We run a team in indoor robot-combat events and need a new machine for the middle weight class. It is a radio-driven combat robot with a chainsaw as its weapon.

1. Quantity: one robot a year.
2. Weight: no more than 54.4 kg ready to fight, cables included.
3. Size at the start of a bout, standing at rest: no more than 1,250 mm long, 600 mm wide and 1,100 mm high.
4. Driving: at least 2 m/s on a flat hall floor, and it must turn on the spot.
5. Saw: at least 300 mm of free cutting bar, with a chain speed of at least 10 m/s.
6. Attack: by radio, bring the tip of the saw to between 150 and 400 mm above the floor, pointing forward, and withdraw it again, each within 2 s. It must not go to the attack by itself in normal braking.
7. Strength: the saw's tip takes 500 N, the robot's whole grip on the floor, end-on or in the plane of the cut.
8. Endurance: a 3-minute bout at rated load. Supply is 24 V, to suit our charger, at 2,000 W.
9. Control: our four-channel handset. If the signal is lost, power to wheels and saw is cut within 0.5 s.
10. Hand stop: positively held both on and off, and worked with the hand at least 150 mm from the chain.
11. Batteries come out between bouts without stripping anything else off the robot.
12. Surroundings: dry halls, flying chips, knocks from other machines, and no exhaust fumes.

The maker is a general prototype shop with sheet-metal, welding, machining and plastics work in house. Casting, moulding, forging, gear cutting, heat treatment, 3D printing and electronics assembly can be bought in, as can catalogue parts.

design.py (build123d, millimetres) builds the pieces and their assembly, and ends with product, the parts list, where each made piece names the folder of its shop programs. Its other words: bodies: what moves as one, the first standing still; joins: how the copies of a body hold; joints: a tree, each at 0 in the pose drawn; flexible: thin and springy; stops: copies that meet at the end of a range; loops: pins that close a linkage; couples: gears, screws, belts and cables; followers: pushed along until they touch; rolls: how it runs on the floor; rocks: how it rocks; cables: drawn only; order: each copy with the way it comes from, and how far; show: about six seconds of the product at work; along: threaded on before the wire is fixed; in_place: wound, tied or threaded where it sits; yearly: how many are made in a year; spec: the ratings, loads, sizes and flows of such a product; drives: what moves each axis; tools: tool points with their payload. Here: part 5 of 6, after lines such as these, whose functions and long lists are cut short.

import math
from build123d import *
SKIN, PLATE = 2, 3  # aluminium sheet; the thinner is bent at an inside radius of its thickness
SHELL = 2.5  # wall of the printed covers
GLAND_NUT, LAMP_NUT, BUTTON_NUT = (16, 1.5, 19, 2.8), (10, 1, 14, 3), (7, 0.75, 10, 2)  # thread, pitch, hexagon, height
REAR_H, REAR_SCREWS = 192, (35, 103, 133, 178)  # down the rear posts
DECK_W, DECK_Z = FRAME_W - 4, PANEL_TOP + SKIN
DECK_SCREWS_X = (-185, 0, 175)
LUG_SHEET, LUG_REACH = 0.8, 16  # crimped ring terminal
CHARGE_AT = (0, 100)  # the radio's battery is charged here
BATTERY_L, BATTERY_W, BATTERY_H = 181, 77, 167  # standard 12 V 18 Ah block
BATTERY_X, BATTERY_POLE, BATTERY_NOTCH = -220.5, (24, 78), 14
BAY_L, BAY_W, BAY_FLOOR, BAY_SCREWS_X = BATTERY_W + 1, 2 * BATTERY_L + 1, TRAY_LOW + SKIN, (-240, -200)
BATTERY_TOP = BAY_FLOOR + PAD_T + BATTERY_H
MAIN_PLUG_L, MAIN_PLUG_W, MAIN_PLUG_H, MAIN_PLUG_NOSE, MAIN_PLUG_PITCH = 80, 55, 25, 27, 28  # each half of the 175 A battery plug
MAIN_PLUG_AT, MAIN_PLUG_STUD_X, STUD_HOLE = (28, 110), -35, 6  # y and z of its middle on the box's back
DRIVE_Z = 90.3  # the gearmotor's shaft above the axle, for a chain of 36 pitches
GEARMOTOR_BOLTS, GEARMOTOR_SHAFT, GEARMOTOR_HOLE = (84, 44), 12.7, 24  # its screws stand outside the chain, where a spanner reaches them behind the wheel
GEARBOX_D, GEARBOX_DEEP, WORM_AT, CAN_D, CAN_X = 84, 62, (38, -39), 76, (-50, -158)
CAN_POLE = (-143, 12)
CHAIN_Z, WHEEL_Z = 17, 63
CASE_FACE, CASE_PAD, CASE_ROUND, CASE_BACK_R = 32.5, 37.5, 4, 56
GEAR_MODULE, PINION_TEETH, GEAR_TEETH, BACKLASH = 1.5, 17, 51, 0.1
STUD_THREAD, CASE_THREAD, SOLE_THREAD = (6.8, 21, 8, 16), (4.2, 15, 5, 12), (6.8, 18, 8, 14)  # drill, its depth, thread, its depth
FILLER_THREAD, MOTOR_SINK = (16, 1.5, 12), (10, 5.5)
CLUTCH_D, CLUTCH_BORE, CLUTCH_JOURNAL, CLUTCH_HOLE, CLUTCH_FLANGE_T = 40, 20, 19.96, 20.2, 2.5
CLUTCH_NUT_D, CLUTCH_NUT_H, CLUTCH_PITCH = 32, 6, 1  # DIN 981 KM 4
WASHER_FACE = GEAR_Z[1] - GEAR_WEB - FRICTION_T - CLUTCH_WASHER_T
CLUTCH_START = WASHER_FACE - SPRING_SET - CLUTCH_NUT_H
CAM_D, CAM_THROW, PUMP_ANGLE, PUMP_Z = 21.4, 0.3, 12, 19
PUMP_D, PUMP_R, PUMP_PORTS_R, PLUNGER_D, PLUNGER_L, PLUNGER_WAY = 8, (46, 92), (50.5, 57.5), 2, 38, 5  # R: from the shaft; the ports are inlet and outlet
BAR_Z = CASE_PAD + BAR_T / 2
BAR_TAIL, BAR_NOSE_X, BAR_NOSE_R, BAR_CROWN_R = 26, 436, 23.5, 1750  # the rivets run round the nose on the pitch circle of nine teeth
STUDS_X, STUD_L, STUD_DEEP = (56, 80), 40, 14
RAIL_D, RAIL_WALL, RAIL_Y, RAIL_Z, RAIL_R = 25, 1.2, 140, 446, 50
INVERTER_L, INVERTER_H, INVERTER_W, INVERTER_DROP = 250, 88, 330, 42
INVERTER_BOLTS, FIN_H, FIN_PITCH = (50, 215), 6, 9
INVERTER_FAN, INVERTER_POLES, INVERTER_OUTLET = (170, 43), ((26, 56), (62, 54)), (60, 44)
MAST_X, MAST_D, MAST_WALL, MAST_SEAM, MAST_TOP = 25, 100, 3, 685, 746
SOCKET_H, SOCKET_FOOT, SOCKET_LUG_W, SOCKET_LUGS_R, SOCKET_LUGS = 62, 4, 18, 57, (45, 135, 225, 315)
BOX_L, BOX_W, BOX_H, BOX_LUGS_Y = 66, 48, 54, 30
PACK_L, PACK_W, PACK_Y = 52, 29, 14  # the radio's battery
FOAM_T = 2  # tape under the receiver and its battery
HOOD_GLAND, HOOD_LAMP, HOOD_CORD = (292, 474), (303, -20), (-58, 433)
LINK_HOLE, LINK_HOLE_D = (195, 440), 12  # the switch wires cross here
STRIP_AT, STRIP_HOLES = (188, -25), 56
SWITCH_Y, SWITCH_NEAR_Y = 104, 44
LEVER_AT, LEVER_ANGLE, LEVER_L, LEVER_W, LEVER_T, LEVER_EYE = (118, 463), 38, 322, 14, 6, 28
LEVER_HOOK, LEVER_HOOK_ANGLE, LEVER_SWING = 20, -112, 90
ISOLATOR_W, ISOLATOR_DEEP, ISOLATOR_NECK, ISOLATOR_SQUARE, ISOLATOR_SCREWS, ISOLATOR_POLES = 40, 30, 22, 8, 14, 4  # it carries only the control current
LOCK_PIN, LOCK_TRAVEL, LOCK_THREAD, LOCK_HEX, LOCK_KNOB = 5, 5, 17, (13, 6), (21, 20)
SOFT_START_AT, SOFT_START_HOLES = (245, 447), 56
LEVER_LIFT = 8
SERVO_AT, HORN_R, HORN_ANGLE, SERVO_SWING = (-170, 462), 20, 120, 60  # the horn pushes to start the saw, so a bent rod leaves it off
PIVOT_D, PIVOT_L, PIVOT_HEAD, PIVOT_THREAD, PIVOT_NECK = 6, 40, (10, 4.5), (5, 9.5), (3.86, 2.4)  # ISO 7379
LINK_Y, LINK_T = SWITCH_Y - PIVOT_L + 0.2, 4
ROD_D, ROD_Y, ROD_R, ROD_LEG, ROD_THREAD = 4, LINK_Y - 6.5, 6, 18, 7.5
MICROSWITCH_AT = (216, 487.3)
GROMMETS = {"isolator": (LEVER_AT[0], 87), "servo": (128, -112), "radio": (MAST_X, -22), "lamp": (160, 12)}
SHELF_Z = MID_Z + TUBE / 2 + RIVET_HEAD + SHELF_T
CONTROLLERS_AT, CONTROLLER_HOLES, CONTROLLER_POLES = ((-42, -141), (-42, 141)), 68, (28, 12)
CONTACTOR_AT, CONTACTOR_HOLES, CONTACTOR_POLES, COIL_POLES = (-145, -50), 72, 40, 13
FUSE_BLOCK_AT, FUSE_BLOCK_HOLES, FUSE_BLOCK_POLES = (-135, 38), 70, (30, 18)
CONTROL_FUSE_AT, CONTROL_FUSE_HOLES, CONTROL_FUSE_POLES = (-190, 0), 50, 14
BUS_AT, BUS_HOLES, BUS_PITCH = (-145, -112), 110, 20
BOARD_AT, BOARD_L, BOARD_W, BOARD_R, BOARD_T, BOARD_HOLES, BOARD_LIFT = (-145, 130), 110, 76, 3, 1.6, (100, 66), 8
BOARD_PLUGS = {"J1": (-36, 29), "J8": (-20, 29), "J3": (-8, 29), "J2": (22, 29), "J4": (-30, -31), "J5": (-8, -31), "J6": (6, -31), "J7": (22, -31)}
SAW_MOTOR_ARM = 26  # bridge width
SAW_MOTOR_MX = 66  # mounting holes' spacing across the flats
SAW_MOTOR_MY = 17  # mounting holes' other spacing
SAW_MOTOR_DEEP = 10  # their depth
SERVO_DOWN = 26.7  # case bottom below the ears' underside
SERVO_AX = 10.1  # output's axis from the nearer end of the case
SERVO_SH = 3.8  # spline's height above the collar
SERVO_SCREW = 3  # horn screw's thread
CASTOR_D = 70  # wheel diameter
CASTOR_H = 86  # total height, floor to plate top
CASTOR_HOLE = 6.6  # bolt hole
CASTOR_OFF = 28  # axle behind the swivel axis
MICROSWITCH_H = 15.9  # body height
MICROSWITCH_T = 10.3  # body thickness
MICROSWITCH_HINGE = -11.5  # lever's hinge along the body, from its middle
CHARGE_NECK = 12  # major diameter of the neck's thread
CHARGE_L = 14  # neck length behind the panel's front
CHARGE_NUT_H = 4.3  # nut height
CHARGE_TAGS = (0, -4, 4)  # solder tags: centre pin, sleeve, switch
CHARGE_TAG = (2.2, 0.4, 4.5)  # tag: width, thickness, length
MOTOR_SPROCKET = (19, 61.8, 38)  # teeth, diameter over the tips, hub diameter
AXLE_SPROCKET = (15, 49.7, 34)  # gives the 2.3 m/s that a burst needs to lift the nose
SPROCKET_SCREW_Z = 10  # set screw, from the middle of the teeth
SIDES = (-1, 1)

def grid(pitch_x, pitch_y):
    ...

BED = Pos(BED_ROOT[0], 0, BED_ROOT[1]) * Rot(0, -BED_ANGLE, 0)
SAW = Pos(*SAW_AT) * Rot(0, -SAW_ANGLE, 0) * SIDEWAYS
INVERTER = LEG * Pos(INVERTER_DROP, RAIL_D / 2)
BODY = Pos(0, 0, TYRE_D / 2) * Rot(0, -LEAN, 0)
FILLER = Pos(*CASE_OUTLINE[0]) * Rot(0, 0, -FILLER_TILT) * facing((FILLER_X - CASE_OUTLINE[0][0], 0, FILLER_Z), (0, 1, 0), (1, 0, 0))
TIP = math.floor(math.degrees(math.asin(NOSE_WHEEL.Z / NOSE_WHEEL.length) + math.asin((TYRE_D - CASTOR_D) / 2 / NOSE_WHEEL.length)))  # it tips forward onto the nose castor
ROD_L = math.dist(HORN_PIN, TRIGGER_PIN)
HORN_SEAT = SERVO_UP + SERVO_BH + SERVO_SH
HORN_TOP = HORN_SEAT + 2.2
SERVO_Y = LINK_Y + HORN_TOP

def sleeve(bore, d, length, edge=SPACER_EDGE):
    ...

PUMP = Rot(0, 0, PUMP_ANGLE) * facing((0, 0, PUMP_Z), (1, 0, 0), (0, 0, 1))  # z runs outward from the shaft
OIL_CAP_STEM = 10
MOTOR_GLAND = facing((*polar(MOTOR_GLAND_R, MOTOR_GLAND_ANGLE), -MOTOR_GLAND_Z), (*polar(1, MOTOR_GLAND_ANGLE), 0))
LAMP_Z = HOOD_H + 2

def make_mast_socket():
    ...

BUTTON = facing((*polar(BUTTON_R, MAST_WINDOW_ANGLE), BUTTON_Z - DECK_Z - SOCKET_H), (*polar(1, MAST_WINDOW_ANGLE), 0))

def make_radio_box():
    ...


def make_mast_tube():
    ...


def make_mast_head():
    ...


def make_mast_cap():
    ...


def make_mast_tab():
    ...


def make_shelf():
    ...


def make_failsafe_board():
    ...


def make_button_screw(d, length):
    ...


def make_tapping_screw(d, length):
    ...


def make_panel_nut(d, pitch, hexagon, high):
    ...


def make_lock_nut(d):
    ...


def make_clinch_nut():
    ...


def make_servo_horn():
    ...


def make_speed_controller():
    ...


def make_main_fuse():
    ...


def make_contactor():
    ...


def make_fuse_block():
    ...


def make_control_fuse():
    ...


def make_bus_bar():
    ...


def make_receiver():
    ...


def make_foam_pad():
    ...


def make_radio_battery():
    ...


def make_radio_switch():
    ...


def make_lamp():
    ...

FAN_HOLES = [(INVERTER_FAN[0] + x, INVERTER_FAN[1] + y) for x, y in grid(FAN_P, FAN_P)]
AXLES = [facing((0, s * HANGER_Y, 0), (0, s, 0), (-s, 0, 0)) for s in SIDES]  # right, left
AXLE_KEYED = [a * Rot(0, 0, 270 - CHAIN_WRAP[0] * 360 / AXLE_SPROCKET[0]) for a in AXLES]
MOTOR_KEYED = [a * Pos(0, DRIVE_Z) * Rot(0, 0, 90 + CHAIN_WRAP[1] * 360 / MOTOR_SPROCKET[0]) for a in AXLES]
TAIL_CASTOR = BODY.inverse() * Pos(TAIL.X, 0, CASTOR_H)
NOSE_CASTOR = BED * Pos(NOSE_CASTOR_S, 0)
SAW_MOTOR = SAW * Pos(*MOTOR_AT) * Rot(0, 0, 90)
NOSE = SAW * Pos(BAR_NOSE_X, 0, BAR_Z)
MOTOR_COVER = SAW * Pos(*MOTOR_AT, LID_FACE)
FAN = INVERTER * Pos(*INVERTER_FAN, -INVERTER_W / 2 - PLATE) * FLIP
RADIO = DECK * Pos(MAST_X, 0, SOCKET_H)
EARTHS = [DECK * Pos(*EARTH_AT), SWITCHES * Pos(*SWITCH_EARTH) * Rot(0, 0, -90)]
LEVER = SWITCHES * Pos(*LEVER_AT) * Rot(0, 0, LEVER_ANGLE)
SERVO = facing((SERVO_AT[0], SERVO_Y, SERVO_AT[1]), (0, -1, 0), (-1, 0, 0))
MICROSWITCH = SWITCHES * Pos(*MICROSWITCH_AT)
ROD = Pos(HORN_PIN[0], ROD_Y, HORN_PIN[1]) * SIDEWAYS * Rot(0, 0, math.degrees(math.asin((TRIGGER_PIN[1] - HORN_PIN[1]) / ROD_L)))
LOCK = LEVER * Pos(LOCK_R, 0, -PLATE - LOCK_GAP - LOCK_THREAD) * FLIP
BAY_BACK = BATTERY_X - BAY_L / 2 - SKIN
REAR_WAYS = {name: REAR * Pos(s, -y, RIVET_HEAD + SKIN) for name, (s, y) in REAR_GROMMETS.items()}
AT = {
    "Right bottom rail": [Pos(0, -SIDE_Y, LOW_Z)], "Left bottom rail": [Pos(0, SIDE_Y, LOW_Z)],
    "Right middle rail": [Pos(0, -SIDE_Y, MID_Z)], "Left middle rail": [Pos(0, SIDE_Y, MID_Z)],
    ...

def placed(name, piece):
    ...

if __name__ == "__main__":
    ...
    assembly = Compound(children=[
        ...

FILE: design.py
        *placed("Servo horn", make_servo_horn()),  # Servo horn
        *placed("Horn screw", make_button_screw(3, 6)),  # Horn screw
        *placed("Servo screw", make_button_screw(4, 12)),  # Servo screw
        *placed("Servo nut", make_lock_nut(4)),  # Servo nut
        *placed("Mast socket", make_mast_socket()),  # Mast socket
        *placed("Socket screw", make_button_screw(4, 10)),  # Socket screw
        *placed("Socket nut", make_clinch_nut()),  # Socket nut
        *placed("Foam pad", make_foam_pad()),  # Foam pad
        *placed("Radio battery", make_radio_battery()),  # Radio battery
        *placed("Receiver", make_receiver()),  # Receiver
        *placed("Radio box", make_radio_box()),  # Radio box
        *placed("Radio switch", make_radio_switch()),  # Radio switch
        *placed("Radio switch nut", make_panel_nut(*BUTTON_NUT)),  # Radio switch nut
        *placed("Radio lamp", make_lamp()),  # Radio lamp
        *placed("Radio box screw", make_tapping_screw(2.9, 9.5)),  # Radio box screw
        *placed("Mast tube", make_mast_tube()),  # Mast tube
        *placed("Mast head", make_mast_head()),  # Mast head
        *placed("Mast cap", make_mast_cap()),  # Mast cap
        *placed("Mast tab", make_mast_tab()),  # Mast tab
        *placed("Mast screw", make_tapping_screw(4.2, 16)),  # Mast screw
        *placed("Shelf", make_shelf()),  # Shelf
        *placed("Shelf screw", make_button_screw(5, 20)),  # Shelf screw
        *placed("Speed controller", make_speed_controller()),  # Speed controller
        *placed("Main fuse", make_main_fuse()),  # Main fuse
        *placed("Contactor", make_contactor()),  # Contactor
        *placed("Fuse block", make_fuse_block()),  # Fuse block
        *placed("Control fuse", make_control_fuse()),  # Control fuse
        *placed("Bus bar", make_bus_bar()),  # Bus bar
        *placed("Unit screw", make_button_screw(4, 16)),  # Unit screw
        *placed("Unit nut", make_lock_nut(4)),  # Unit nut
        *placed("Failsafe board", make_failsafe_board()),  # Failsafe board
        *placed("Board spacer", sleeve(3.2, 6, BOARD_LIFT, 0)),  # Board spacer
        *placed("Board screw", make_button_screw(3, 20)),  # Board screw
        *placed("Board nut", make_lock_nut(3)),  # Board nut
    ])


# ---------------------------------------------------------------- the product

def world(place, *point):
    """A point of that part of the body, as the robot stands."""
    return [round(v, 3) for v in (BODY * place * Pos(*(point or (0, 0, 0)))).position]


def way(place, *direction):
    return [round(v, 5) for v in (BODY * place * Pos(*direction)).position - (BODY * place).position]


def each(*names):
    """The copies of those pieces; (name, first, last) takes some of them."""
    spans = [(n, 1, len(AT[n])) if isinstance(n, str) else n for n in names]
    return [f"{span[0]}-{k}" for span in spans for k in range(span[1], span[-1] + 1)]


def half(side, *names):
    """The copies of those pieces on one side: 0 right, 1 left."""
    return each(*[(n, side * len(AT[n]) // 2 + 1, (side + 1) * len(AT[n]) // 2) for n in names])


def put(copies, place=None, direction=(0, 0, 1), travel=40):
    """One step: the copies come along that direction of place."""
    return {"put": copies} if place is None else {"put": copies, "from": way(place, *direction), "travel": travel}


def axial(copies, travel=40, sense=1):
    """Steps for screws, nuts and the like, which come along their own axes."""
    ways = {}
    for copy in copies:
        name, number = copy.rsplit("-", 1)
        ways.setdefault(tuple(v + 0.0 for v in way(AT[name][int(number) - 1], 0, 0, sense)), []).append(copy)
    return [{"put": group, "from": list(direction), "travel": travel} for direction, group in ways.items()]


def lowered(copies, travel):
    """Steps for nuts that are lowered into the open frame, then run on along their own axes."""
    return [{"put": step["put"], "path": [[v * travel for v in step["from"]], way(HERE, 0, 0, 420)]} for step in axial(copies)]


def group(name, *steps):
    return {"group": name, "steps": list(steps)}


def cable(d, colour, *points):
    """A lead through those corners in the body, each rounded to more than three diameters."""
    points = [Vector(p) for p in points]
    runs = [(b - a).normalized() for a, b in zip(points, points[1:])]
    stations = [(points[0], runs[0])]
    for corner, before, after in zip(points[1:], runs, runs[1:]):
        reach = 3.3 * d * math.tan(math.radians(before.get_angle(after)) / 2)
        stations += [(corner - before * reach, before), (corner + after * reach, after)]
    stations.append((points[-1], runs[-1]))
    return {"d": d, "finish": f"{colour} plastic", "through": [["frame", world(Pos(p)), way(HERE, *run)] for p, run in stations]}


def arch(d, colour, a, b, z):
    """A lead that leaves two terminals upright and runs level between them."""
    return cable(d, colour, a, (a[0], a[1], z), (b[0], b[1], z), b)


def made(folder, material, finish, threads=()):
    return {"folder": folder, "material": material, "finish": finish, **({"threads": threads} if threads else {})}


def bought(name, finish=None):
    return {"bought": name, **({"finish": finish} if finish else {})}


def unit(name, material, finish, grams, threads=()):
    return {"bought": name, "material": material, "finish": finish, "grams": grams, **({"threads": threads} if threads else {})}


def female(d, pitch, start, end):
    return {"male": False, "d": d, "pitch": pitch, "from": list(start), "to": list(end)}


def male(d, pitch, start, end):
    return {**female(d, pitch, start, end), "male": True}


def hinge(name, on, moves, place, at=(0, 0, 0), axis=(0, 0, 1), **more):
    return {"name": name, "type": "hinge", "on": on, "moves": moves, "at": world(place, *at), "axis": way(place, *axis), **more}


HERE = Location()
X, Y, BACK, RIGHT, UNDER = (1, 0, 0), (0, 1, 0), (-1, 0, 0), (0, -1, 0), (0, 0, -1)
HANDS = ("right", "left")
STEEL, SHEET, ALLOY = "mild steel S235", "aluminium 5052-H32", "aluminium 6061-T6"
HANGER_STEEL = "structural steel S355"
LEVER_ALLOY = DOUBLER_ALLOY = "aluminium 7075-T6"
GEAR_STEEL, BAR_STEEL = "alloy steel 42CrMo4", "wear steel 450 HB"
RED, PALE = "#b3202a paint", "#a9bfda plastic"
CASTOR = "swivel castor, top plate 72 x 58, 70 x 24 rubber, 60 kg"
GEARMOTOR = "right-angle DC gear motor 24 V, 48.5:1, 174 rpm, 10 N m at 18 A, 29 N m at 55 A, shaft 12.7"
GEARBOX_THREADS = [female(6, 1, (*p, 0), (*p, -16)) for p in grid(*GEARMOTOR_BOLTS)]
INVERTER_UNIT = "power inverter 24 V DC to 120 V AC, 2500 W, 5000 W surge, hard-wired output, with overload and earth-fault cut-out"
FAN_UNIT = "axial fan 80 x 80 x 25, 24 V, 64 m3/h"
MOTOR_UNIT = "universal motor 120 V, 1000 W, 88 x 30 stator, keyed shaft 10, spigot 18, with thermal cut-out"
NOSE_UNIT = "guide bar nose sprocket with roller bearing, 9 teeth, 3/8 inch"
ISOLATOR = "rotary isolator switch 10 A, quarter turn, with a detent of 1.5 N m"
LOCK_UNIT = "index plunger M10x1, pin 5, travel 5, no rest position"
PUMP_UNIT = "chainsaw oil pump cartridge 8 mm, sprung plunger 2 mm in a guide nose, with check valves"
LAMP_NUT_UNIT = unit("thin panel nut M10x1, hexagon 14, 3 thick, brass", "brass", "brass", 2.3, [female(*LAMP_NUT[:2], (0, 0, 0), (0, 0, LAMP_NUT[3]))])
TRIGGER_SWITCH = "lever microswitch V3, lever 26 mm, 16 A 250 V"
CHARGE_SOCKET = "DC barrel socket, panel 5.5 x 2.5, M12, 24 V 5 A"
SERVO_UNIT = "hobby servo standard 60 g, digital, 180 deg, 2 N m"


def rivet_host(k):
    """The tube that the k-th rivet nut is set in."""
    hosts = ([f"{s} {level} rail-1" for s in ("Right", "Left") for _ in SIDES for level in ("bottom", "middle")] + 2 * [f"{s} middle rail-1" for s in ("Right", "Right", "Left", "Left")]
             + [f"Upper rail-{n}" for n in (1, 2) for _ in DECK_SCREWS_X] + [f"Rear post-{n}" for n in (1, 2) for _ in REAR_SCREWS] + 2 * ["Cross tube-3", "Cross tube-4"]
             + [f"{s} bottom rail-1" for s in ("Right", "Left") for _ in BAY_SCREWS_X])
    return hosts[k]


def side_welds(side):
    """MIG fillets; the sleeves are welded round their ends."""
    low, middle = (f"{HANDS[side].title()} {level} rail-1" for level in ("bottom", "middle"))
    upper, front, rear, hanger = half(side, "Upper rail", "Front post", "Rear post", "Hanger")
    pairs = [(rail, post) for rail in (low, middle, upper) for post in (front, rear)] + [(low, hanger)] + list(zip((low, rear, upper, upper, front), each("Cross tube")))
    pairs += [(tube, front) for tube in half(side, "Post sleeve")] + [(tube, f"Top rail-{side + 1}") for tube in half(side, "Rail sleeve")] + [(f"Bed tie-{side + 1}", "Cross tube-1")]
    return [[a, b, "weld"] for a, b in pairs]


def side_frame(side):
    hand = HANDS[side].title()
    return group(f"{HANDS[side]} side frame", put([f"{hand} bottom rail-1"]), put(half(side, "Front post", "Rear post"), HERE), put([f"{hand} middle rail-1"], HERE, RIGHT),
                 put(half(side, "Upper rail"), HERE), put(half(side, "Hanger"), AXLES[side], UNDER), put(half(side, "Post sleeve"), HERE, X))


def wheel_drive(side):
    """From the gearmotor out to the wheel."""
    axle, hand = AXLES[side], HANDS[side]
    rings = lambda k: each(("Wheel bearing outer ring", 2 * side + k), ("Wheel bearing inner ring", 2 * side + k))
    screws = half(side, "Gearmotor screw")  # the lower two are tightened last, when the chain is set
    return [
        {"put": [f"{hand.title()} gearbox-1", *half(side, "Drive motor", "Gearmotor shaft")], "path": [way(axle, 0, 0, -60), way(HERE, 60, 0, 0), way(HERE, 0, 0, 400)]}, *axial(screws[1::2]),
        group(f"{hand} bearings", put(half(side, "Bearing housing")), put(rings(2), axle, UNDER, 70), put(half(side, "Bearing spacer"), axle, UNDER, 60), put(rings(1), axle, UNDER, 30),
              put(half(side, "Circlip"), axle, UNDER, 20), put(half(side, "Axle"), axle, UNDER, 130)),
        put([f"@{hand} bearings"], axle, UNDER, 80), *axial(half(side, "Housing screw")), put(half(side, "Sprocket spacer"), axle, travel=70),
        put(half(side, "Axle key"), AXLE_KEYED[side], X, 10), put(half(side, "Motor key"), MOTOR_KEYED[side], X, 10),
        put(half(side, "Axle sprocket", "Motor sprocket"), axle, travel=60), *axial(half(side, "Sprocket set screw"), 14), {"put": half(side, "Roller chain"), "in_place": "opened"}, *axial(screws[::2]),
        group(f"{hand} wheel", put(half(side, "Wheel hub")), put(half(side, "Tyre"), axle, UNDER, 70), put(half(side, "Rim ring"), axle, UNDER), *axial(half(side, "Rim screw"))),
        put([f"@{hand} wheel"], axle, travel=60), *axial(half(side, "Hub cap")), *axial(half(side, "Axle screw")),
    ]


def earthing(k):
    return [step for name in ("Earth stud", "Earth terminal", "Earth nut") for step in axial(half(k, name))]


def from_earth(k):
    """Out of the barrel of a ring terminal."""
    return [tuple((EARTHS[k] * Pos(LUG_REACH + out, 0, 2)).position) for out in (0, 9)]


def over(x, y, z):
    """A terminal z above the shelf."""
    return x, y, SHELF_Z + z


def board_plug(name, shift=0):
    return over(BOARD_AT[0] + BOARD_PLUGS[name][0] + shift, BOARD_AT[1] + BOARD_PLUGS[name][1], BOARD_LIFT + BOARD_T + 3)


def controller_pole(side, end, outward):
    x, y = CONTROLLERS_AT[side]
    return over(x + end * CONTROLLER_POLES[0], y + outward * SIDES[side] * CONTROLLER_POLES[1], 26)


def battery_pole(k, side, z):
    """A lug on a pole of the right or the left battery, z above its top."""
    return BATTERY_X + BATTERY_POLE[0], SIDES[k] * BATTERY_L / 2 + side * BATTERY_POLE[1], BATTERY_TOP + z


def main_plug(k, pole, out=0):
    """A pole in the end of the batteries' half or of the robot's half of the battery plug; plus is the upper one."""
    return BAY_BACK - MAIN_PLUG_H / 2, MAIN_PLUG_AT[0] - SIDES[k] * (MAIN_PLUG_L - MAIN_PLUG_NOSE / 2 - 5 + out), MAIN_PLUG_AT[1] + pole * MAIN_PLUG_PITCH / 2


def rear_way(name, out):
    return tuple((REAR_WAYS[name] * Pos(0, 0, out)).position)


def bus_stud(k, z=26):
    return over(BUS_AT[0] + k * BUS_PITCH, BUS_AT[1], z)


def fuse_out(k):
    return over(FUSE_BLOCK_AT[0] - FUSE_BLOCK_POLES[0], FUSE_BLOCK_AT[1] + k * FUSE_BLOCK_POLES[1], 28)


def contactor_pole(end):
    return over(CONTACTOR_AT[0] + end * CONTACTOR_POLES, CONTACTOR_AT[1], 24)


def control_fuse(end):
    return over(CONTROL_FUSE_AT[0], CONTROL_FUSE_AT[1] + end * CONTROL_FUSE_POLES, 22)


def service_loop(plug, grommet, z, shift=0):
    """From a plug on the board, down in a slack loop ahead of the shelf, and up to a grommet of the deck."""
    (x, y, _), (u, v) = board_plug(plug, shift), GROMMETS[grommet]
    return [board_plug(plug, shift), (x, y, z), (20, y, z), (20, y, 190), (u + shift, v, 190)]


def charge_tag(k):
    return CHARGE_AT[0], CHARGE_AT[1] + CHARGE_TAGS[k], DECK_Z - CHARGE_L - CHARGE_TAG[2]


def strip_pole(k):
    return STRIP_AT[0], STRIP_AT[1] + 11 * k, DECK_Z + 17


def pack_lead(end):
    """Out of one end of the radio's battery, and up past it."""
    return [(MAST_X + end * (PACK_L / 2 + out), PACK_Y, DECK_Z + FOAM_T + PACK_W / 2 + up) for out, up in ((0, 0), (7, 0), (7, 22))]


def radio_switch(side):
    return tuple((RADIO * BUTTON * Pos(0, side, -SHELL - 14)).position)


def on_switches(x, z, out=MICROSWITCH_T / 2):
    return x, SWITCH_Y - out, z


def on_inverter(*point):
    return tuple((INVERTER * Pos(*point)).position)


def from_motor(out):
    return tuple((MOTOR_COVER * MOTOR_GLAND * Pos(0, 0, out)).position)


def in_motor(*point):
    return tuple((AT["Saw motor stator"][0] * Pos(*point)).position)


ISOLATOR_LOW = LEVER_AT[1] - ISOLATOR_W / 2 - 6
STEP_UP = MOTOR_SPROCKET[0] / AXLE_SPROCKET[0]
RECEIVER_TOP = DECK_Z + SOCKET_H + FOAM_T + 20
LEADS_TURN = -292  # the batteries' leads turn down here, clear of the box's top edge
RADIO_LOOP = (MAST_X + 27, 18)  # the receiver's lead rises in this corner of its box and arches over to the sockets
POLE_Z = -INVERTER_W / 2 - PLATE - 21

product = {
    "name": "Chainsaw combat robot",
    "yearly": 1,
    "pieces": {
        "Right bottom rail": made("right_bottom_rail", STEEL, "black paint"),
        "Left bottom rail": made("left_bottom_rail", STEEL, "black paint"),
        "Right middle rail": made("right_middle_rail", STEEL, "black paint"),
        "Left middle rail": made("left_middle_rail", STEEL, "black paint"),
        "Upper rail": made("upper_rail", STEEL, "black paint"),
        "Front post": made("front_post", STEEL, "black paint"),
        "Post sleeve": made("post_sleeve", STEEL, "black paint"),
        "Rear post": made("rear_post", STEEL, "black paint"),
        "Cross tube": made("cross_tube", STEEL, "black paint"),
        "Hanger": made("hanger", HANGER_STEEL, "black paint"),
        "Bed tie": made("bed_tie", STEEL, "black paint"),
        "Rivet nut": unit("blind rivet nut M5, flat head, sheet 0.5-3, steel", "zinc steel", "zinc steel", 2, [female(5, 0.8, (0, 0, -6.5), (0, 0, -12))]),
        "Tray": made("tray", SHEET, "black paint"),
        "Cradle post": made("cradle_post", ALLOY, "aluminium"),
        "Post screw": bought("ISO7380 M5x20"),
        "Tray bolt": bought("ISO7380 M6x16", "zinc steel"),
        "Tray nut": bought("ISO7040 M6"),
        "Tail block": made("tail_block", ALLOY, "black paint"),
        "Tail block screw": bought("ISO7380 M6x12"),
        "Castor plate": unit(CASTOR, "zinc steel", "zinc steel", 100),
        "Castor fork": unit(CASTOR, "zinc steel", "zinc steel", 105),
        "Castor wheel": unit(CASTOR, "rubber", "black rubber", 75),
        "Castor bolt": bought("ISO7380 M6x12"),
        "Nose castor bolt": bought("ISO7380 M6x25", "blackened steel"),
        "Nose castor nut": bought("ISO7040 M6", "blackened steel"),
        "Battery box": made("battery_box", SHEET, "black paint"),
        "Box front": made("box_front", SHEET, "black paint"),
        "Box back": made("box_back", SHEET, "black paint"),
        "Box screw": bought("ISO7380 M5x16"),
        "Battery pad": made("battery_pad", "foam", "black foam"),
        "Battery": unit("sealed lead battery 12 V 18 Ah, high rate, 270 A for 5 s, 181 x 77 x 167, M6 poles", "ABS", "dark grey plastic", 5600,
                        [male(6, 1, *[(BATTERY_POLE[0], s * BATTERY_POLE[1], BATTERY_H - z) for z in (BATTERY_NOTCH / 2, 0)]) for s in SIDES]),
        "Pole nut": bought("ISO7040 M6"),
        "Battery block": unit("self-adhesive rubber block 60 x 18 x 16", "rubber", "black rubber", 20),
        "Battery plug": unit("two-pole battery plug 175 A, 280 A for a minute, keyed, with contacts for 35 mm2", "PC", "dark grey plastic", 130),
        "Plug stud": bought("STUD M6x35"),
        "Plug nut": bought("ISO7040 M6"),
        "Right gearbox": unit(GEARMOTOR, "aluminium", "aluminium", 1150, GEARBOX_THREADS),
        "Left gearbox": unit(GEARMOTOR, "aluminium", "aluminium", 1150, GEARBOX_THREADS),
        "Drive motor": unit(GEARMOTOR, "steel", "black paint", 2150),
        "Gearmotor shaft": unit(GEARMOTOR, "steel", "steel", 100),
        "Gearmotor screw": bought("ISO4017 M6x20", "blackened steel"),
        "Motor key": unit("parallel key DIN 6885 A 4 x 4 x 16", "steel C45", "steel", 2),
        "Motor sprocket": unit("sprocket 06B-1, 19 teeth, bore 12.7, keyway 4", "steel C45", "zinc steel", 195, [female(6, 1, (0, MOTOR_SPROCKET[2] / 2, SPROCKET_SCREW_Z), (0, GEARMOTOR_SHAFT / 2, SPROCKET_SCREW_Z))]),
        "Sprocket set screw": bought("ISO4026 M6x12"),
        "Roller chain": unit("roller chain 06B-1, simplex, 36 pitches", "steel", "grey steel", 140),
        "Bearing housing": made("bearing_housing", ALLOY, "aluminium"),
        "Housing screw": bought("ISO7380 M6x16"),
        "Wheel bearing outer ring": bought("BEARING 6004"),
        "Wheel bearing inner ring": bought("BEARING 6004"),
        "Circlip": {**unit("internal circlip DIN 472 42 x 1.75", "spring steel", "blackened steel", 5), "flexible": True},
        "Bearing spacer": made("bearing_spacer", ALLOY, "aluminium"),
        "Sprocket spacer": made("sprocket_spacer", ALLOY, "aluminium"),
        "Axle": made("axle", "steel C45", "steel"),
        "Axle key": unit("parallel key DIN 6885 A 6 x 6 x 36", "steel C45", "steel", 10),
        "Axle sprocket": unit("sprocket 06B-1, 15 teeth, 19 long, bore 20, keyway 6", "steel C45", "steel", 105),
        "Wheel hub": made("wheel_hub", ALLOY, "white paint"),
        "Tyre": unit("foam-filled rubber tyre 200 x 50, ribbed, for a 4 inch split rim", "rubber", "black rubber", 620),
        "Rim ring": made("rim_ring", ALLOY, "white paint"),
        "Rim screw": bought("ISO7380 M5x12"),
        "Hub cap": made("hub_cap", ALLOY, "white paint"),
        "Axle screw": bought("ISO4762 M10x25", "blackened steel"),
        "Right panel": made("right_panel", SHEET, RED),
        "Left panel": made("left_panel", SHEET, RED),
        "Side screw": bought("ISO7380 M5x20", "zinc steel"),
        "Front panel": made("front_panel", SHEET, "white paint"),
        "Rear panel": made("rear_panel", SHEET, "black paint"),
        "Rail brace": made("rail_brace", SHEET, "black paint"),
        "Rear screw": bought("ISO7380 M5x20"),
        "Deck": made("deck", SHEET, "black paint"),
        "Deck screw": bought("ISO7380 M5x20"),
        "Grommet": unit("rubber grommet 20 x 16 for a 2 mm panel", "rubber", "black rubber", 1.4),
        "Charge socket body": unit(CHARGE_SOCKET, "PA6-GF30", "black plastic", 2, [male(CHARGE_NECK, 1, (0, 0, -CHARGE_L), (0, 0, 0))]),
        "Charge socket contacts": unit(CHARGE_SOCKET, "brass", "nickel", 0.55),
        "Charge socket nut": unit(CHARGE_SOCKET, "brass", "nickel", 2.1, [female(CHARGE_NECK, 1, (0, 0, -SKIN - CHARGE_NUT_H), (0, 0, -SKIN))]),
        "Fitting screw": bought("ISO7380 M4x12"),
        "Fitting nut": bought("ISO10511 M4"),
        "Top rail": made("top_rail", STEEL, "black paint"),
        "Rail sleeve": made("rail_sleeve", STEEL, "black paint"),
        "Rail plug": unit("tube end plug or cap, plug for tube dia. 25 x 1-2.5", "polyethylene", "black plastic", 2.9),
        "Rail saddle": made("rail_saddle", ALLOY, "aluminium"),
        "Rail screw": bought("ISO4762 M5x60"),
        "Brace bolt": bought("ISO7380 M5x35", "zinc steel"),
        "Brace nut": bought("ISO7040 M5"),
        "Inverter case": unit(INVERTER_UNIT, "aluminium", "black paint", 1750, [female(5, 0.8, (x, 0, s * RAIL_Y), (x, 12, s * RAIL_Y)) for x in INVERTER_BOLTS for s in SIDES]),
        "Inverter ends": unit(INVERTER_UNIT, "aluminium", "black paint", 290, [female(4, 0.7, (*p, -INVERTER_W / 2 - PLATE), (*p, -INVERTER_W / 2)) for p in FAN_HOLES]),
        "Inverter board": unit(INVERTER_UNIT, "FR4", "green plastic", 3200),
        "Inverter plus pole": unit(INVERTER_UNIT, "brass", "red plastic", 40),
        "Inverter minus pole": unit(INVERTER_UNIT, "brass", "chrome", 40),
        "Inverter screw": bought("ISO7380 M5x35"),
        "Fan frame": unit(FAN_UNIT, "PBT-GF30", "black plastic", 43.5),
        "Fan rotor": unit(FAN_UNIT, "PBT-GF30", "black plastic", 30),
        "Fan guard": unit("finger guard for an 80 mm fan", "steel", "chrome", 20),
        "Fan screw": bought("ISO7380 M4x30", "zinc steel"),
        "Inverter outlet": unit(INVERTER_UNIT, "PA6", "black plastic", 30),
        "Saw bracket": made("saw_bracket", SHEET, "white paint"),
        "Bed doubler": made("bed_doubler", DOUBLER_ALLOY, "white paint"),
        "Doubler screw": bought("ISO7380 M6x10"),
        "Tie bolt": bought("ISO7380 M6x16"),
        "Tie nut": bought("ISO7040 M6"),
        "Bracket bolt": bought("ISO7380 M6x35"),
        "Bracket nut": bought("ISO7040 M6"),
        "Saw foot": made("saw_foot", ALLOY, "black paint"),
        "Foot screw": bought("ISO4762 M8x35"),
        "Gear case": made("gear_case", ALLOY, "black paint", [female(*FILLER_THREAD[:2], FILLER.position, (FILLER * Pos(0, 0, -FILLER_THREAD[2])).position),
                                                              *[female(8, 1.25, (x, 0, CASE_PAD), (x, 0, CASE_PAD - STUD_THREAD[3])) for x in STUDS_X]]),
        "Case gasket": made("case_gasket", "rubber NBR", "black rubber"),
        "Motor plate": made("motor_plate", ALLOY, "black paint"),
        "Case dowel": bought("ISO2338 5x16"),
        "Case screw": bought("ISO4762 M5x20"),
        "Grease plug": bought("ISO7380 M5x6", "zinc steel"),
        "Saw motor bridges": unit(MOTOR_UNIT, "aluminium", "aluminium", 188, [female(5, 0.8, (*p, 0), (*p, -SAW_MOTOR_DEEP)) for p in grid(SAW_MOTOR_MX, SAW_MOTOR_MY)]),
        "Saw motor stator": unit(MOTOR_UNIT, "silicon steel", "grey steel", 575),
        "Saw motor coils": unit(MOTOR_UNIT, "copper", "copper", 242),
        "Saw motor rotor": unit(MOTOR_UNIT, "steel", "steel", 696),
        "Saw motor screw": bought("ISO4762 M5x12"),
        "Shaft seal": unit("rotary shaft seal 10 x 22 x 7, type A, fluoro rubber FKM", "rubber FKM", "black rubber", 5),
        "Pinion": made("pinion", GEAR_STEEL, "steel"),
        "Pinion key": unit("parallel key DIN 6885 A 3 x 3 x 16", "steel C45", "steel", 1),
        "Pinion set screw": bought("ISO4026 M4x6"),
        "Motor cover": made("motor_cover", "PA12", "black plastic"),
        "Motor cover screw": bought("ISO7380 M4x12"),
        "Cable gland": bought("GLAND M16", "grey plastic"),
        "Gland nut": unit("thin panel nut M16x1.5, hexagon 19, 2.8 thick, brass", "brass", "brass", 2.7, [female(*GLAND_NUT[:2], (0, 0, 0), (0, 0, GLAND_NUT[3]))]),
        "Saw shaft": made("saw_shaft", GEAR_STEEL, "steel", [male(CLUTCH_BORE, CLUTCH_PITCH, (0, 0, CLUTCH_START), (0, 0, WASHER_FACE))]),
        "Saw gear": made("saw_gear", GEAR_STEEL, "steel"),
        "Friction disc": unit("bronze shim washer 20 x 40 x 0.5", "phosphor bronze", "brass", 4),
        "Clutch washer": made("clutch_washer", BAR_STEEL, "steel"),
        "Clutch spring": unit("disc spring DIN 2093 B 40, 2620 N when squeezed to 1.8 high", "spring steel 51CrV4", "blackened steel", 11),
        "Clutch nut": unit("slotted round nut DIN 981 KM 4, M20x1", "steel", "steel", 19, [female(CLUTCH_BORE, CLUTCH_PITCH, (0, 0, 0), (0, 0, CLUTCH_NUT_H))]),
        "Oil pump body": unit(PUMP_UNIT, "brass", "brass", 20),
        "Oil pump plunger": unit(PUMP_UNIT, "steel", "steel", 1),
        "Front bearing outer ring": bought("BEARING 6003"),
        "Front bearing inner ring": bought("BEARING 6003"),
        "Back bearing outer ring": bought("BEARING 6000"),
        "Back bearing inner ring": bought("BEARING 6000"),
        "Rim sprocket": unit("chainsaw rim sprocket 3/8 inch, 7 teeth, mini spline", "sintered steel", "grey steel", 42),
        "Sprocket washer": unit("shim washer 12 x 24 x 1.2", "steel", "steel", 3),
        "Sprocket clip": bought("DIN6799 9"),
        "Bar stud": bought("ROD M8x40"),
        "Bar nut": bought("ISO7040 M8", "zinc steel"),
        "Tension pin": made("tension_pin", "steel C45", "steel"),
        "Tension screw": bought("ISO4017 M4x35"),
        "Bar side": made("bar_side", BAR_STEEL, "black paint"),
        "Bar core": made("bar_core", BAR_STEEL, "black paint"),
        "Nose sprocket": unit(NOSE_UNIT, "steel", "blackened steel", 6),
        "Nose hub": unit(NOSE_UNIT, "steel", "steel", 4),
        "Nose rivet": unit("countersunk rivet DIN 661 3 x 6, set flush", "steel", "blackened steel", 0.3),
        "Saw chain": unit("saw chain 3/8 inch low profile (true pitch 9.32 mm), gauge 1.27, 55 drive links, carbide tipped", "steel", "blackened steel", 200),
        "Chain catcher": bought("ISO2338 6x24"),
        "Sprocket cover": made("sprocket_cover", ALLOY, "black paint"),
        "Oil cap": made("oil_cap", "acetal (POM)", "black plastic", [male(16, 1.5, (0, 0, -3), (0, 0, -OIL_CAP_STEM))]),
        "Vent valve": unit("duckbill check valve 6 mm, NBR", "rubber NBR", "black rubber", 0.2),
        "Cap seal": unit("flat sealing ring 16 x 22 x 1.5, NBR", "rubber NBR", "black rubber", 0.4),
        "Hood": made("hood", "PA12", "black plastic"),
        "Power lamp": unit("panel lamp M10 x 1, LED 24 V 20 mA", "PC", "red plastic", 5, [male(*LAMP_NUT[:2], (0, 0, 0), (0, 0, -16))]),
        "Lamp nut": LAMP_NUT_UNIT,
        "Terminal strip": unit("barrier terminal strip, 4 ways, 250 V 20 A", "bakelite", "black plastic", 25),
        "Earth stud": bought("ISO7380 M4x10", "zinc steel"),
        "Earth terminal": unit("crimp ring terminal M4, 2.5 mm2", "copper", "tin", 0.8),
        "Earth nut": bought("ISO10511 M4"),
        "Switch plate": made("switch_plate", SHEET, "black paint"),
        "Switch cover": made("switch_cover", "PA12", "black plastic"),
        "Switch cover screw": bought("TAPPING 4.2x16"),
        "Isolator case": unit(ISOLATOR, "PA6-GF30", "red plastic", 60, [female(4, 0.7, (s * ISOLATOR_SCREWS, -s * ISOLATOR_SCREWS, 0), (s * ISOLATOR_SCREWS, -s * ISOLATOR_SCREWS, 12)) for s in SIDES]),
        "Isolator shaft": unit(ISOLATOR, "brass", "brass", 35, [female(4, 0.7, (0, 0, 0.3 - LEVER_LIFT - LEVER_T), (0, 0, 14 - LEVER_LIFT - LEVER_T))]),
        "Isolator screw": bought("ISO7380 M4x12"),
        "Lever": made("lever", LEVER_ALLOY, "black paint"),
        "Lever washer": unit("large washer ISO 7093 M4", "zinc steel", "zinc steel", 0.8),
        "Lever screw": bought("ISO7380 M4x10"),
        "Lever stop": made("lever_stop", ALLOY, "black paint"),
        "Lever stop screw": bought("ISO7380 M5x25"),
        "Lever stop nut": bought("ISO7040 M5"),
        "Lock body": unit(LOCK_UNIT, "zinc steel", "zinc steel", 10, [male(*LAMP_NUT[:2], (0, 0, -1), (0, 0, -LOCK_THREAD))]),
        "Lock pin": unit(LOCK_UNIT, "steel", "black plastic", 10),
        "Lock nut": LAMP_NUT_UNIT,
        "Lever knob": made("lever_knob", ALLOY, "aluminium"),
        "Knob screw": bought("ISO4762 M3x25"),
        "Trigger": made("trigger", "PA12", "black plastic"),
        "Trigger pivot": unit("shoulder screw 6 x 40, M5, ISO 7379, 12.9", "steel", "blackened steel", 13, [male(PIVOT_THREAD[0], 0.8, (0, 0, -PIVOT_NECK[1]), (0, 0, -PIVOT_THREAD[1]))]),
        "Pivot nut": bought("ISO7040 M5"),
        "Trigger switch body": unit(TRIGGER_SWITCH, "PBT", "black plastic", 6.1),
        "Trigger switch lever": unit(TRIGGER_SWITCH, "stainless steel 304", "stainless steel", 0.62),
        "Trigger switch screw": bought("ISO7380 M3x20"),
        "Trigger switch nut": bought("ISO10511 M3"),
        "Soft start": unit("soft-start module for universal motors, two-wire, 120 V 20 A, ramp 1.5 s", "PA6-GF30", "black plastic", 30),
        "Soft start screw": bought("ISO7380 M4x12"),
        "Soft start nut": bought("ISO10511 M4"),
        "Trigger rod": made("trigger_rod", STEEL, "blackened steel"),
        "Rod nut": bought("ISO10511 M4"),
        "Servo bracket": made("servo_bracket", SHEET, "black paint"),
        "Servo case": unit(SERVO_UNIT, "PA6-GF30", "black plastic", 58.8),
        "Servo output": unit(SERVO_UNIT, "brass", "brass", 1.2, [female(SERVO_SCREW, 0.5, (0, 0, HORN_SEAT), (0, 0, HORN_SEAT - SERVO_SH - 1))]),
        "Servo horn": unit("servo horn, 25 splines, single arm 20 mm", "aluminium", "aluminium", 4),
        "Horn screw": bought("ISO7380 M3x6"),
        "Servo screw": bought("ISO7380 M4x12"),
        "Servo nut": bought("ISO10511 M4"),
        "Mast socket": made("mast_socket", "PA12", "black plastic"),
        "Socket screw": bought("ISO7380 M4x10"),
        "Socket nut": bought("CLINCH M4"),
        "Foam pad": unit("double-sided foam pad 40 x 17 x 2", "foam", "black foam", 0.2),
        "Radio battery": unit("receiver battery pack NiMH 4.8 V 2 Ah, with resettable fuse", "PVC", "green plastic", 110),
        "Receiver": unit("radio control receiver, PCM, 4 channels, 4.8 V, silent without a signal", "ABS", "black plastic", 30),
        "Radio box": made("radio_box", "PA12", "red plastic"),
        "Radio switch": unit("latching push button M7, on-off, 3 A", "PA6", "black plastic", 4, [male(*BUTTON_NUT[:2], (0, 0, -SHELL), (0, 0, 4))]),
        "Radio switch nut": unit("thin panel nut M7x0.75, hexagon 10, 2 thick, brass", "brass", "brass", 0.8, [female(*BUTTON_NUT[:2], (0, 0, 0), (0, 0, BUTTON_NUT[3]))]),
        "Radio lamp": unit("panel lamp M10 x 1, LED 5 V 10 mA", "PC", "red plastic", 5, [male(*LAMP_NUT[:2], (0, 0, 0), (0, 0, -16))]),
        "Radio box screw": bought("TAPPING 2.9x9.5"),
        "Mast tube": made("mast_tube", "PVC", PALE),
        "Mast head": made("mast_head", "PA12", PALE),
        "Mast cap": made("mast_cap", "PA12", "#2a3fa8 plastic"),
        "Mast tab": made("mast_tab", SHEET, "aluminium"),
        "Mast screw": bought("TAPPING 4.2x16"),
        "Shelf": made("shelf", "ABS", "white plastic"),
        "Shelf screw": bought("ISO7380 M5x20"),
        "Speed controller": unit("reversing motor speed controller 24 V, 60 A, 120 A peak, braking ramp set to 2 s, reverse acceleration ramp set to 1.2 s, with fan", "ABS", "black plastic", 115),
        "Main fuse": unit("battery terminal fuse 200 A 58 V, for an M6 pole, with its boot", "PA6-GF30", "red plastic", 30, [female(6, 1, (0, 0, 0), (0, 0, BATTERY_NOTCH / 2))]),
        "Contactor": unit("sealed DC contactor 250 A, makes 1000 A into capacitors, coil 24 V 0.3 A", "PA6-GF30", "grey plastic", 430),
        "Fuse block": unit("fuse block 250 A, 3 ways, with bolt-down fuses 60 A, 150 A, 60 A", "PA6-GF30", "yellow plastic", 140),
        "Control fuse": unit("fuse holder with a blade fuse 3 A", "PA6-GF30", "yellow plastic", 20),
        "Bus bar": unit("bus bar 250 A, five M6 studs", "brass", "brass", 150),
        "Unit screw": bought("ISO7380 M4x16"),
        "Unit nut": bought("ISO10511 M4"),
        "Failsafe board": made("failsafe_board", "FR4", "green plastic"),
        "Board spacer": unit("nylon spacer sleeve 3.2 x 6 x 8", "PA6", "white plastic", 0.2),
        "Board screw": bought("ISO7380 M3x20"),
        "Board nut": bought("ISO10511 M3"),
    },

    "bodies": {
        "frame": ["Tray-1"],
        **{f"{hand} wheel": half(k, "Axle", "Wheel bearing inner ring", "Bearing spacer", "Sprocket spacer", "Axle key", "Axle sprocket", "Wheel hub", "Tyre", "Rim ring", "Rim screw", "Hub cap", "Axle screw")
           for k, hand in enumerate(HANDS)},
        **{f"{hand} motor shaft": half(k, "Gearmotor shaft", "Motor key", "Motor sprocket", "Sprocket set screw") for k, hand in enumerate(HANDS)},
        **{f"{end} castor {part}": half(k, f"Castor {part}") for k, end in enumerate(("tail", "nose")) for part in ("fork", "wheel")},
        "saw shaft": each("Saw shaft", "Saw gear", "Friction disc", "Clutch washer", "Clutch spring", "Clutch nut", "Front bearing inner ring", "Back bearing inner ring", "Rim sprocket", "Sprocket washer", "Sprocket clip"),
        "saw rotor": each("Saw motor rotor", "Pinion", "Pinion key", "Pinion set screw"),
        "pump plunger": each("Oil pump plunger"),
        "nose sprocket": each("Nose sprocket"),
        "servo horn": each("Servo output", "Servo horn", "Horn screw"),
        "trigger rod": each("Trigger rod", "Rod nut"),
        "trigger": each("Trigger"),
        "switch lever": each("Trigger switch lever"),
        "lever": each("Isolator shaft", "Lever", "Lever washer", "Lever screw", "Lever knob", "Knob screw", "Lock body", "Lock nut"),
        "lock pin": each("Lock pin"),
        "fan": each("Fan rotor"),
    },
    "joins": [
        *side_welds(0), *side_welds(1),
        *[[nut, rivet_host(k), "crimp"] for k, nut in enumerate(each("Rivet nut"))],
        *[[f"Wheel bearing outer ring-{k + 1}", f"Bearing housing-{k // 2 + 1}", "press"] for k in range(4)],
        *[[f"Wheel bearing inner ring-{k + 1}", f"Axle-{k // 2 + 1}", "press"] for k in range(4)],
        *[[f"Circlip-{k}", f"Bearing housing-{k}", "snap"] for k in (1, 2)],
        *[[f"Tyre-{k}", f"Wheel hub-{k}", "press"] for k in (1, 2)],
        *[[f"Rail plug-{k + 1}", f"Top rail-{k // 2 + 1}", "press"] for k in range(4)],
        *[[grommet, "Deck-1" if k < len(GROMMETS) else "Rear panel-1", "snap"] for k, grommet in enumerate(each("Grommet"))],
        *[[wall, "Battery box-1", "weld"] for wall in each("Box front", "Box back")], *[[stud, "Box back-1", "press"] for stud in each("Plug stud")],
        *[[block, "Cross tube-2", "glue"] for block in each("Battery block")], ["Battery plug-2", "Battery plug-1", "snap"],
        *[[pin, "Gear case-1", "press"] for pin in each("Case dowel", "Chain catcher", "Oil pump body")], ["Vent valve-1", "Oil cap-1", "press"],
        *[[rivet, other, "crimp"] for rivet in each("Nose rivet") for other in each("Bar side", "Nose hub")],  # upset into the countersinks
        *[[side, "Bar core-1", "weld"] for side in each("Bar side")],  # spot welds
        ["Front bearing outer ring-1", "Gear case-1", "press"], ["Shaft seal-1", "Motor plate-1", "press"],
        ["Front bearing inner ring-1", "Saw shaft-1", "press"], ["Back bearing inner ring-1", "Saw shaft-1", "press"], ["Sprocket clip-1", "Saw shaft-1", "snap"],
        ["Battery pad-1", "Battery box-1", "glue"], *[[f"Foam pad-{k}", other, "glue"] for k, pair in ((1, ("Deck-1", "Radio battery-1")), (2, ("Mast socket-1", "Receiver-1"))) for other in pair],
        ["Mast head-1", "Mast tube-1", "glue"], ["Mast cap-1", "Mast head-1", "glue"],
        *[[nut, "Deck-1", "press"] for nut in each("Socket nut")],
        ["Servo horn-1", "Servo output-1", "press"],  # pushed onto 25 splines and held by its screw
    ],
    "joints": [
        *[hinge(f"{hand} wheel", "frame", f"{hand} wheel", AXLES[k], (0, 0, WHEEL_Z), (0, 0, SIDES[k])) for k, hand in enumerate(HANDS)],
        *[hinge(f"{hand} motor", "frame", f"{hand} motor shaft", AXLES[k], (0, DRIVE_Z, CHAIN_Z), (0, 0, SIDES[k])) for k, hand in enumerate(HANDS)],
        *[hinge(f"{end} swivel", "frame", f"{end} castor fork", place, holds_by="load") for end, place in (("tail", TAIL_CASTOR), ("nose", NOSE_CASTOR))],
        *[hinge(f"{end} roll", f"{end} castor fork", f"{end} castor wheel", place, (-CASTOR_OFF, 0, CASTOR_D / 2 - CASTOR_H), Y) for end, place in (("tail", TAIL_CASTOR), ("nose", NOSE_CASTOR))],
        hinge("saw", "frame", "saw shaft", SAW, (0, 0, BAR_Z), UNDER),
        hinge("saw motor", "frame", "saw rotor", SAW_MOTOR, axis=UNDER),
        hinge("bar nose", "frame", "nose sprocket", NOSE, axis=UNDER),
        hinge("servo", "frame", "servo horn", SERVO, (0, 0, HORN_TOP), UNDER, range=[0, SERVO_SWING]),
        hinge("rod", "servo horn", "trigger rod", ROD, (0, 0, ROD_Y - LINK_Y - LINK_T / 2)),
        hinge("trigger", "frame", "trigger", AT["Trigger"][0], axis=UNDER),
        hinge("saw switch", "frame", "switch lever", MICROSWITCH, (MICROSWITCH_HINGE, MICROSWITCH_H / 2 + 0.25, MICROSWITCH_T / 2), UNDER, range=[0, 6.8]),
        hinge("isolator", "frame", "lever", LEVER, range=[0, LEVER_SWING], after={"lock": LOCK_TRAVEL}, holds_by=["Lock pin-1", "Switch plate-1"]),
        {**hinge("lock", "lever", "lock pin", LOCK, range=[0, LOCK_TRAVEL]), "type": "slide"},
        {**hinge("oil pump", "frame", "pump plunger", SAW * PUMP, (0, 0, PUMP_R[0]), range=[0, 2 * CAM_THROW]), "type": "slide"},
        hinge("fan", "frame", "fan", FAN),
    ],
    "stops": [{"joint": "isolator", "at": at, "between": ["Lever-1", stop]} for at, stop in zip((0, LEVER_SWING), each("Lever stop"))],
    "loops": [{"between": ["trigger rod", "trigger"], "at": world(ROD, ROD_L, 0, ROD_Y - LINK_Y - LINK_T / 2), "axis": way(ROD, 0, 0, 1)}],
    "couples": [
        *[{"follows": f"{hand} motor", "drive": f"{hand} wheel", "between": half(k, "Motor sprocket", "Axle sprocket"), "belt": f"Roller chain-{k + 1}"} for k, hand in enumerate(HANDS)],
        {"follows": "saw motor", "drive": "saw", "ratio": -GEAR_TEETH / PINION_TEETH, "between": ["Pinion-1", "Saw gear-1"]},
        {"follows": "bar nose", "drive": "saw", "between": ["Nose sprocket-1", "Rim sprocket-1"], "belt": "Saw chain-1"},
    ],
    "followers": [{"joint": "saw switch", "between": ["Trigger switch lever-1", "Trigger-1"], "toward": -1}, {"joint": "oil pump", "between": ["Oil pump plunger-1", "Saw shaft-1"], "toward": -1}],
    "drives": [
        *[{"joint": f"{hand} wheel", "by": [f"{hand.title()} gearbox-1", f"Gearmotor shaft-{k + 1}"], "rated": 10 / STEP_UP, "peak": 29 / STEP_UP, "speed": 174 * 6 * STEP_UP, "brake": False} for k, hand in enumerate(HANDS)],
        {"joint": "saw", "by": ["Saw motor stator-1", "Saw motor rotor-1"], "rated": 1.05, "peak": 3, "speed": 16000 * 6 * PINION_TEETH / GEAR_TEETH, "brake": False},
        {"joint": "servo", "by": ["Servo case-1", "Servo output-1"], "rated": 0.6, "peak": 1.6, "speed": 300, "brake": False},
    ],
    "tools": [{"on": "Bar side-2", "at": world(NOSE, BAR_NOSE_R, 0, 0), "payload_kg": 0}],
    "rolls": {"along": [1, 0, 0], "wheels": [["right wheel", "Tyre-1"], ["left wheel", "Tyre-2"], ["tail roll", "Castor wheel-1"]]},
    # It has no runners: the wheel drives' reaction tips it about the axle from its tail castor onto its nose castor, and back. It stays on its tail castor up to 1.3 m/s2 of braking, or 7 degrees downhill
    # The controllers' reverse ramp lets the nose down softly enough for the doubler at full stick; forward has no ramp, so a burst rights it
    "rocks": {"axis": [0, 1, 0], "centre": world(HERE), "range": [0, TIP]},
    # Rails: 24 V from the two batteries in series, through the 200 A fuse on the plus pole, the battery plug and the 250 A contactor to the fuse block, all in 35 mm2: 84 A rated, 190 to 250 A for seconds.
    #   Fuse block: 60 A to each speed controller (10 mm2), which feeds its gearmotor, 18 A rated and 55 A stalled, and brakes it electrically; 150 A to the inverter (25 mm2), 48 A rated, 81 to 137 A at the saw's peak.
    # 120 V from the inverter: three-core cord to the terminal strip, live through the trigger switch and the soft start, then to the saw motor, 8.3 A rated, 14 to 24 A peak and at starting.
    #   The earth core goes to both earth studs and to the motor's bridge. The inverter feeds its own fan.
    # 24 V from the contactor's inlet, through a 3 A fuse, the board's own 1 A and the isolator (the hand stop): contactor coil 0.3 A, power lamp 0.02 A, and the board's 5 V timers.
    #   The board has no program. It holds the contactor only while channel 4 gives long pulses and channel 3 gives any; either of its two timers opens it 0.2 s after they stop.
    # 4.8 V from the radio's battery through its switch: receiver, radio lamp and, by way of the board, the trigger servo (1 A). Channels 1 and 2 go to the controllers, 3 to the servo. The charge socket feeds this battery.
    # Only four thin leads join the deck to the shelf. Each has a plug of its own kind, and slack enough to stand the deck beside the body.
    "cables": [
        cable(11, "black", battery_pole(0, 1, 5), battery_pole(1, -1, 5)),
        cable(11, "red", battery_pole(0, -1, 7), (-211, -120, BATTERY_TOP + 7), (-211, 133, BATTERY_TOP + 7), (LEADS_TURN, 133, BATTERY_TOP + 7), main_plug(0, 1, 44), main_plug(0, 1)),
        cable(11, "black", battery_pole(1, 1, 5), (LEADS_TURN, main_plug(0, -1, 79)[1], BATTERY_TOP + 9), main_plug(0, -1, 79), main_plug(0, -1)),
        cable(11, "#701018", main_plug(1, 1), main_plug(1, 1, 49), rear_way("battery plus", 38), rear_way("battery plus", -12), contactor_pole(-1)),
        cable(11, "black", main_plug(1, -1), main_plug(1, -1, 79), rear_way("battery minus", 38), rear_way("battery minus", -12), bus_stud(-2, 24)),
        cable(11, "red", contactor_pole(1), over(FUSE_BLOCK_AT[0] + FUSE_BLOCK_POLES[0], FUSE_BLOCK_AT[1], 26)),
        *[arch(6, "red", fuse_out(SIDES[k]), controller_pole(k, -1, -1), 352) for k in (0, 1)],
        *[arch(6, "black", bus_stud(2 - k), controller_pole(k, -1, 1), 334 + 28 * k) for k in (0, 1)],
        *[cable(6, colour, (x, y, z), (24, y, z), (24, y, 215), (CAN_POLE[0], y, 215), (CAN_POLE[0], y, DRIVE_Z + WORM_AT[0] + CAN_D / 2 + 9))
          for k in (0, 1) for out, colour in ((1, "red"), (-1, "black")) for x, y, z in [controller_pole(k, 1, out)]],
        cable(9, "#e0507a", fuse_out(0), (*fuse_out(0)[:2], 382), rear_way("inverter plus", -45), rear_way("inverter plus", 14), (-270, POLE_Z, 430), on_inverter(*INVERTER_POLES[0], POLE_Z)),
        cable(9, "#2a3070", bus_stud(0), (*bus_stud(0)[:2], 350), rear_way("inverter minus", -35), rear_way("inverter minus", 14), (-270, POLE_Z, 368), on_inverter(*INVERTER_POLES[1], POLE_Z)),
        cable(4.5, "red", contactor_pole(-1), control_fuse(-1)),
        arch(2, "red", control_fuse(1), board_plug("J1", -2.5), 326), arch(2, "black", bus_stud(-1), board_plug("J1", 2.5), 366),
        *[arch(2, "yellow", board_plug("J2", 2 * s), over(CONTACTOR_AT[0] + s * COIL_POLES, CONTACTOR_AT[1], 62), 370) for s in SIDES],
        *[cable(1.5, "yellow", *service_loop("J8", "isolator", 336, s * ISOLATOR_POLES), (LEVER_AT[0] + s * ISOLATOR_POLES, GROMMETS["isolator"][1], ISOLATOR_LOW)) for s in SIDES],
        *[cable(1.5, colour, *service_loop("J3", "lamp", 342, shift), *[(x + shift, y, z) for x, y, z in ((*GROMMETS["lamp"], 436), (225, 12, 478 - shift), (*HOOD_LAMP, 478 - shift), (*HOOD_LAMP, DECK_Z + LAMP_Z - 16))])
          for shift, colour in ((-1, "red"), (1, "black"))],
        cable(4, "grey", *service_loop("J4", "radio", 378), (*GROMMETS["radio"], 446), (MAST_X + 21, -16, 457), (*RADIO_LOOP, 494), (*RADIO_LOOP, RECEIVER_TOP + 14), (MAST_X + 7, 0, RECEIVER_TOP + 14), (MAST_X + 7, 0, RECEIVER_TOP)),
        *[arch(2, "white", board_plug(plug), over(CONTROLLERS_AT[k][0] - 31, CONTROLLERS_AT[k][1], 18), 374 - 50 * k) for k, plug in enumerate(("J5", "J6"))],
        cable(4, "red", *service_loop("J7", "servo", 370), (*GROMMETS["servo"], 472), (40, -72, 466), (-30, -66, 462), (-205, 30, 440), (-205, SERVO_Y + SERVO_DOWN - 4, SERVO_AT[1]),
              (SERVO_AT[0] - SERVO_AX, SERVO_Y + SERVO_DOWN - 4, SERVO_AT[1])),
        *[cable(1.5, colour, charge_tag(k), (*charge_tag(k)[:2], 384), (MAST_X + 5 * end, GROMMETS["radio"][1], 384), (MAST_X + 5 * end, GROMMETS["radio"][1], 428), (pack_lead(end)[1][0] + 2 * end, -10, 431.5),
                (pack_lead(end)[1][0] + 2 * end, *pack_lead(end)[1][1:]), pack_lead(end)[0]) for k, end, colour in ((0, 1, "red"), (1, -1, "black"))],
        cable(1.5, "red", *pack_lead(1), (MAST_X + 19, 3, 466), (MAST_X + 19, 3, 512), radio_switch(-2)),
        cable(1.5, "red", radio_switch(2), (MAST_X + 8, -8, 510), (MAST_X + 8, -8, RECEIVER_TOP)),
        *[cable(1.5, colour, (MAST_X + 2 * s, 0, DECK_Z + SOCKET_H + BOX_H - 16), (MAST_X + 7, 4 * s, RECEIVER_TOP)) for s, colour in ((-1, "red"), (1, "black"))],
        cable(1.5, "black", *pack_lead(-1), (MAST_X + 19, 5, 462), (MAST_X + 19, 5, 506), (MAST_X + 7, 6, 506), (MAST_X + 7, 6, RECEIVER_TOP)),
        cable(1.5, "white", (MAST_X - 16, 0, RECEIVER_TOP - 4), (MAST_X - 16, 0, MAST_TOP - 11)),  # aerial
        cable(7, "white", on_inverter(INVERTER_OUTLET[0] - 28, INVERTER_OUTLET[1], INVERTER_W / 2 + 16), (-290, INVERTER_W / 2 + 16, 440), (-255, 110, 462), (-222, -88, 452), (-20, -88, 450), (55, -86, HOOD_CORD[1]),
              (95, *HOOD_CORD), (STRIP_AT[0] - 18, *HOOD_CORD), (STRIP_AT[0] - 2, STRIP_AT[1] - 18, DECK_Z + 16)),
        *[cable(3, "black", strip_pole(k), (*strip_pole(k)[:2], 446 + 4 * n), (LINK_HOLE[0] + 4 * n - 2, 22, LINK_HOLE[1]), (LINK_HOLE[0] + 4 * n - 2, 75, LINK_HOLE[1]), *ends)
          for n, (k, ends) in enumerate(((1.5, [on_switches(MICROSWITCH_AT[0] - 9, 455), on_switches(MICROSWITCH_AT[0] - 9, MICROSWITCH_AT[1] - 15)]),
                                         (0.5, [on_switches(SOFT_START_AT[0] - 22, SOFT_START_AT[1] - 8, 14)])))],
        cable(3, "black", on_switches(MICROSWITCH_AT[0] + 21, MICROSWITCH_AT[1] - 1.5), on_switches(SOFT_START_AT[0] + 8, MICROSWITCH_AT[1] - 1.5), on_switches(SOFT_START_AT[0] + 8, SOFT_START_AT[1] + 14)),
        cable(7, "#e0507a", strip_pole(-0.5), (*strip_pole(-0.5)[:2], 460), (HOOD_GLAND[0], -30, HOOD_GLAND[1]), (HOOD_GLAND[0], -137, HOOD_GLAND[1]), (HOOD_GLAND[0] - 6, -110, 330), (300, -40, 270), from_motor(75), from_motor(-14)),
        *[cable(2, colour, from_motor(-14), in_motor(*bend), in_motor(*end)) for colour, bend, end in (("black", (8, 42, -80), (3, 40, -87)), ("white", (-14, 40, -70), (-14, 34, -68)),
                                                                                                      ("green", (30, 30, -86), (33, SAW_MOTOR_ARM / 2, -92)))],  # to a brush, a field coil and the earthed bridge
        cable(2, "green", *from_earth(0), (*from_earth(0)[1][:2], 445), (*strip_pole(-1.5)[:2], 445), strip_pole(-1.5)),
        cable(2, "green", *from_earth(1), *[(LINK_HOLE[0], y, LINK_HOLE[1] + 3.5) for y in (80, 22)], (STRIP_AT[0] + 16, -20, 442), (STRIP_AT[0] + 16, strip_pole(-1.5)[1], DECK_Z + 15),
              (STRIP_AT[0] + 3, strip_pole(-1.5)[1], DECK_Z + 15)),
    ],
    # The bed's ties are welded with the bracket on them as a jig. Set screws, the clutch nut, and screws that have no lock nut, take medium threadlocker where they go into metal.
    # The battery box goes in and out with the robot nose down on a block under its bed, where it stays with or without the box.
    "order": [
        side_frame(0), put(["@right side frame"]), put(each("Cross tube"), HERE, Y), side_frame(1), put(["@left side frame"], HERE, Y), put(each("Bed tie"), HERE, UNDER), *axial(each("Rivet nut"), 16),
        put(half(0, "Cradle post"), HERE, Y), put(half(1, "Cradle post"), HERE, RIGHT), *axial(each("Post screw")), put(each("Tray"), HERE, UNDER, 130), *axial(each("Tray bolt")), *lowered(each("Tray nut"), 30),
        *wheel_drive(0), *wheel_drive(1),
        put(each("Battery block"), HERE, UNDER),
        group("electrics", put(each("Shelf")), put(each("Speed controller", "Contactor", "Fuse block", "Control fuse", "Bus bar", "Board spacer"), HERE), put(each("Failsafe board"), HERE),
              *axial(each("Unit screw", "Board screw")), *axial(each("Unit nut", "Board nut"))),
        {"put": ["@electrics"], "path": [way(HERE, 0, 0, 16), way(HERE, 0, -420, 0)]}, *[{"put": half(k, "Shelf screw"), "path": [way(HERE, 0, 0, 25), way(HERE, 0, 60 * s, 0)]} for k, s in enumerate(SIDES)],
        {"put": each("Front panel"), "path": [way(HERE, 0, 0, 40), way(HERE, 80, 0, 0)]},
        group("bracket", put(each("Saw bracket")), put(each("Bed doubler"), BED, X, 200), *axial(each("Doubler screw")), put(half(1, "Castor plate", "Castor fork", "Castor wheel"), BED, UNDER),
              *[{"put": each("Nose castor bolt")[k::2], "path": [way(BED, 0, 0, -16), way(BED, 0, (CASTOR_HOLE - 6) / 2 * s, 0), way(BED, 0, 0, -9.3), way(BED, 0, 60 * s, 0)]} for k, s in enumerate(SIDES)], *axial(each("Nose castor nut"))),
        put(["@bracket"], BED, X, 60), *axial(each("Bracket bolt", "Tie bolt")), *axial(each("Bracket nut"), 15), *lowered(each("Tie nut"), 11),
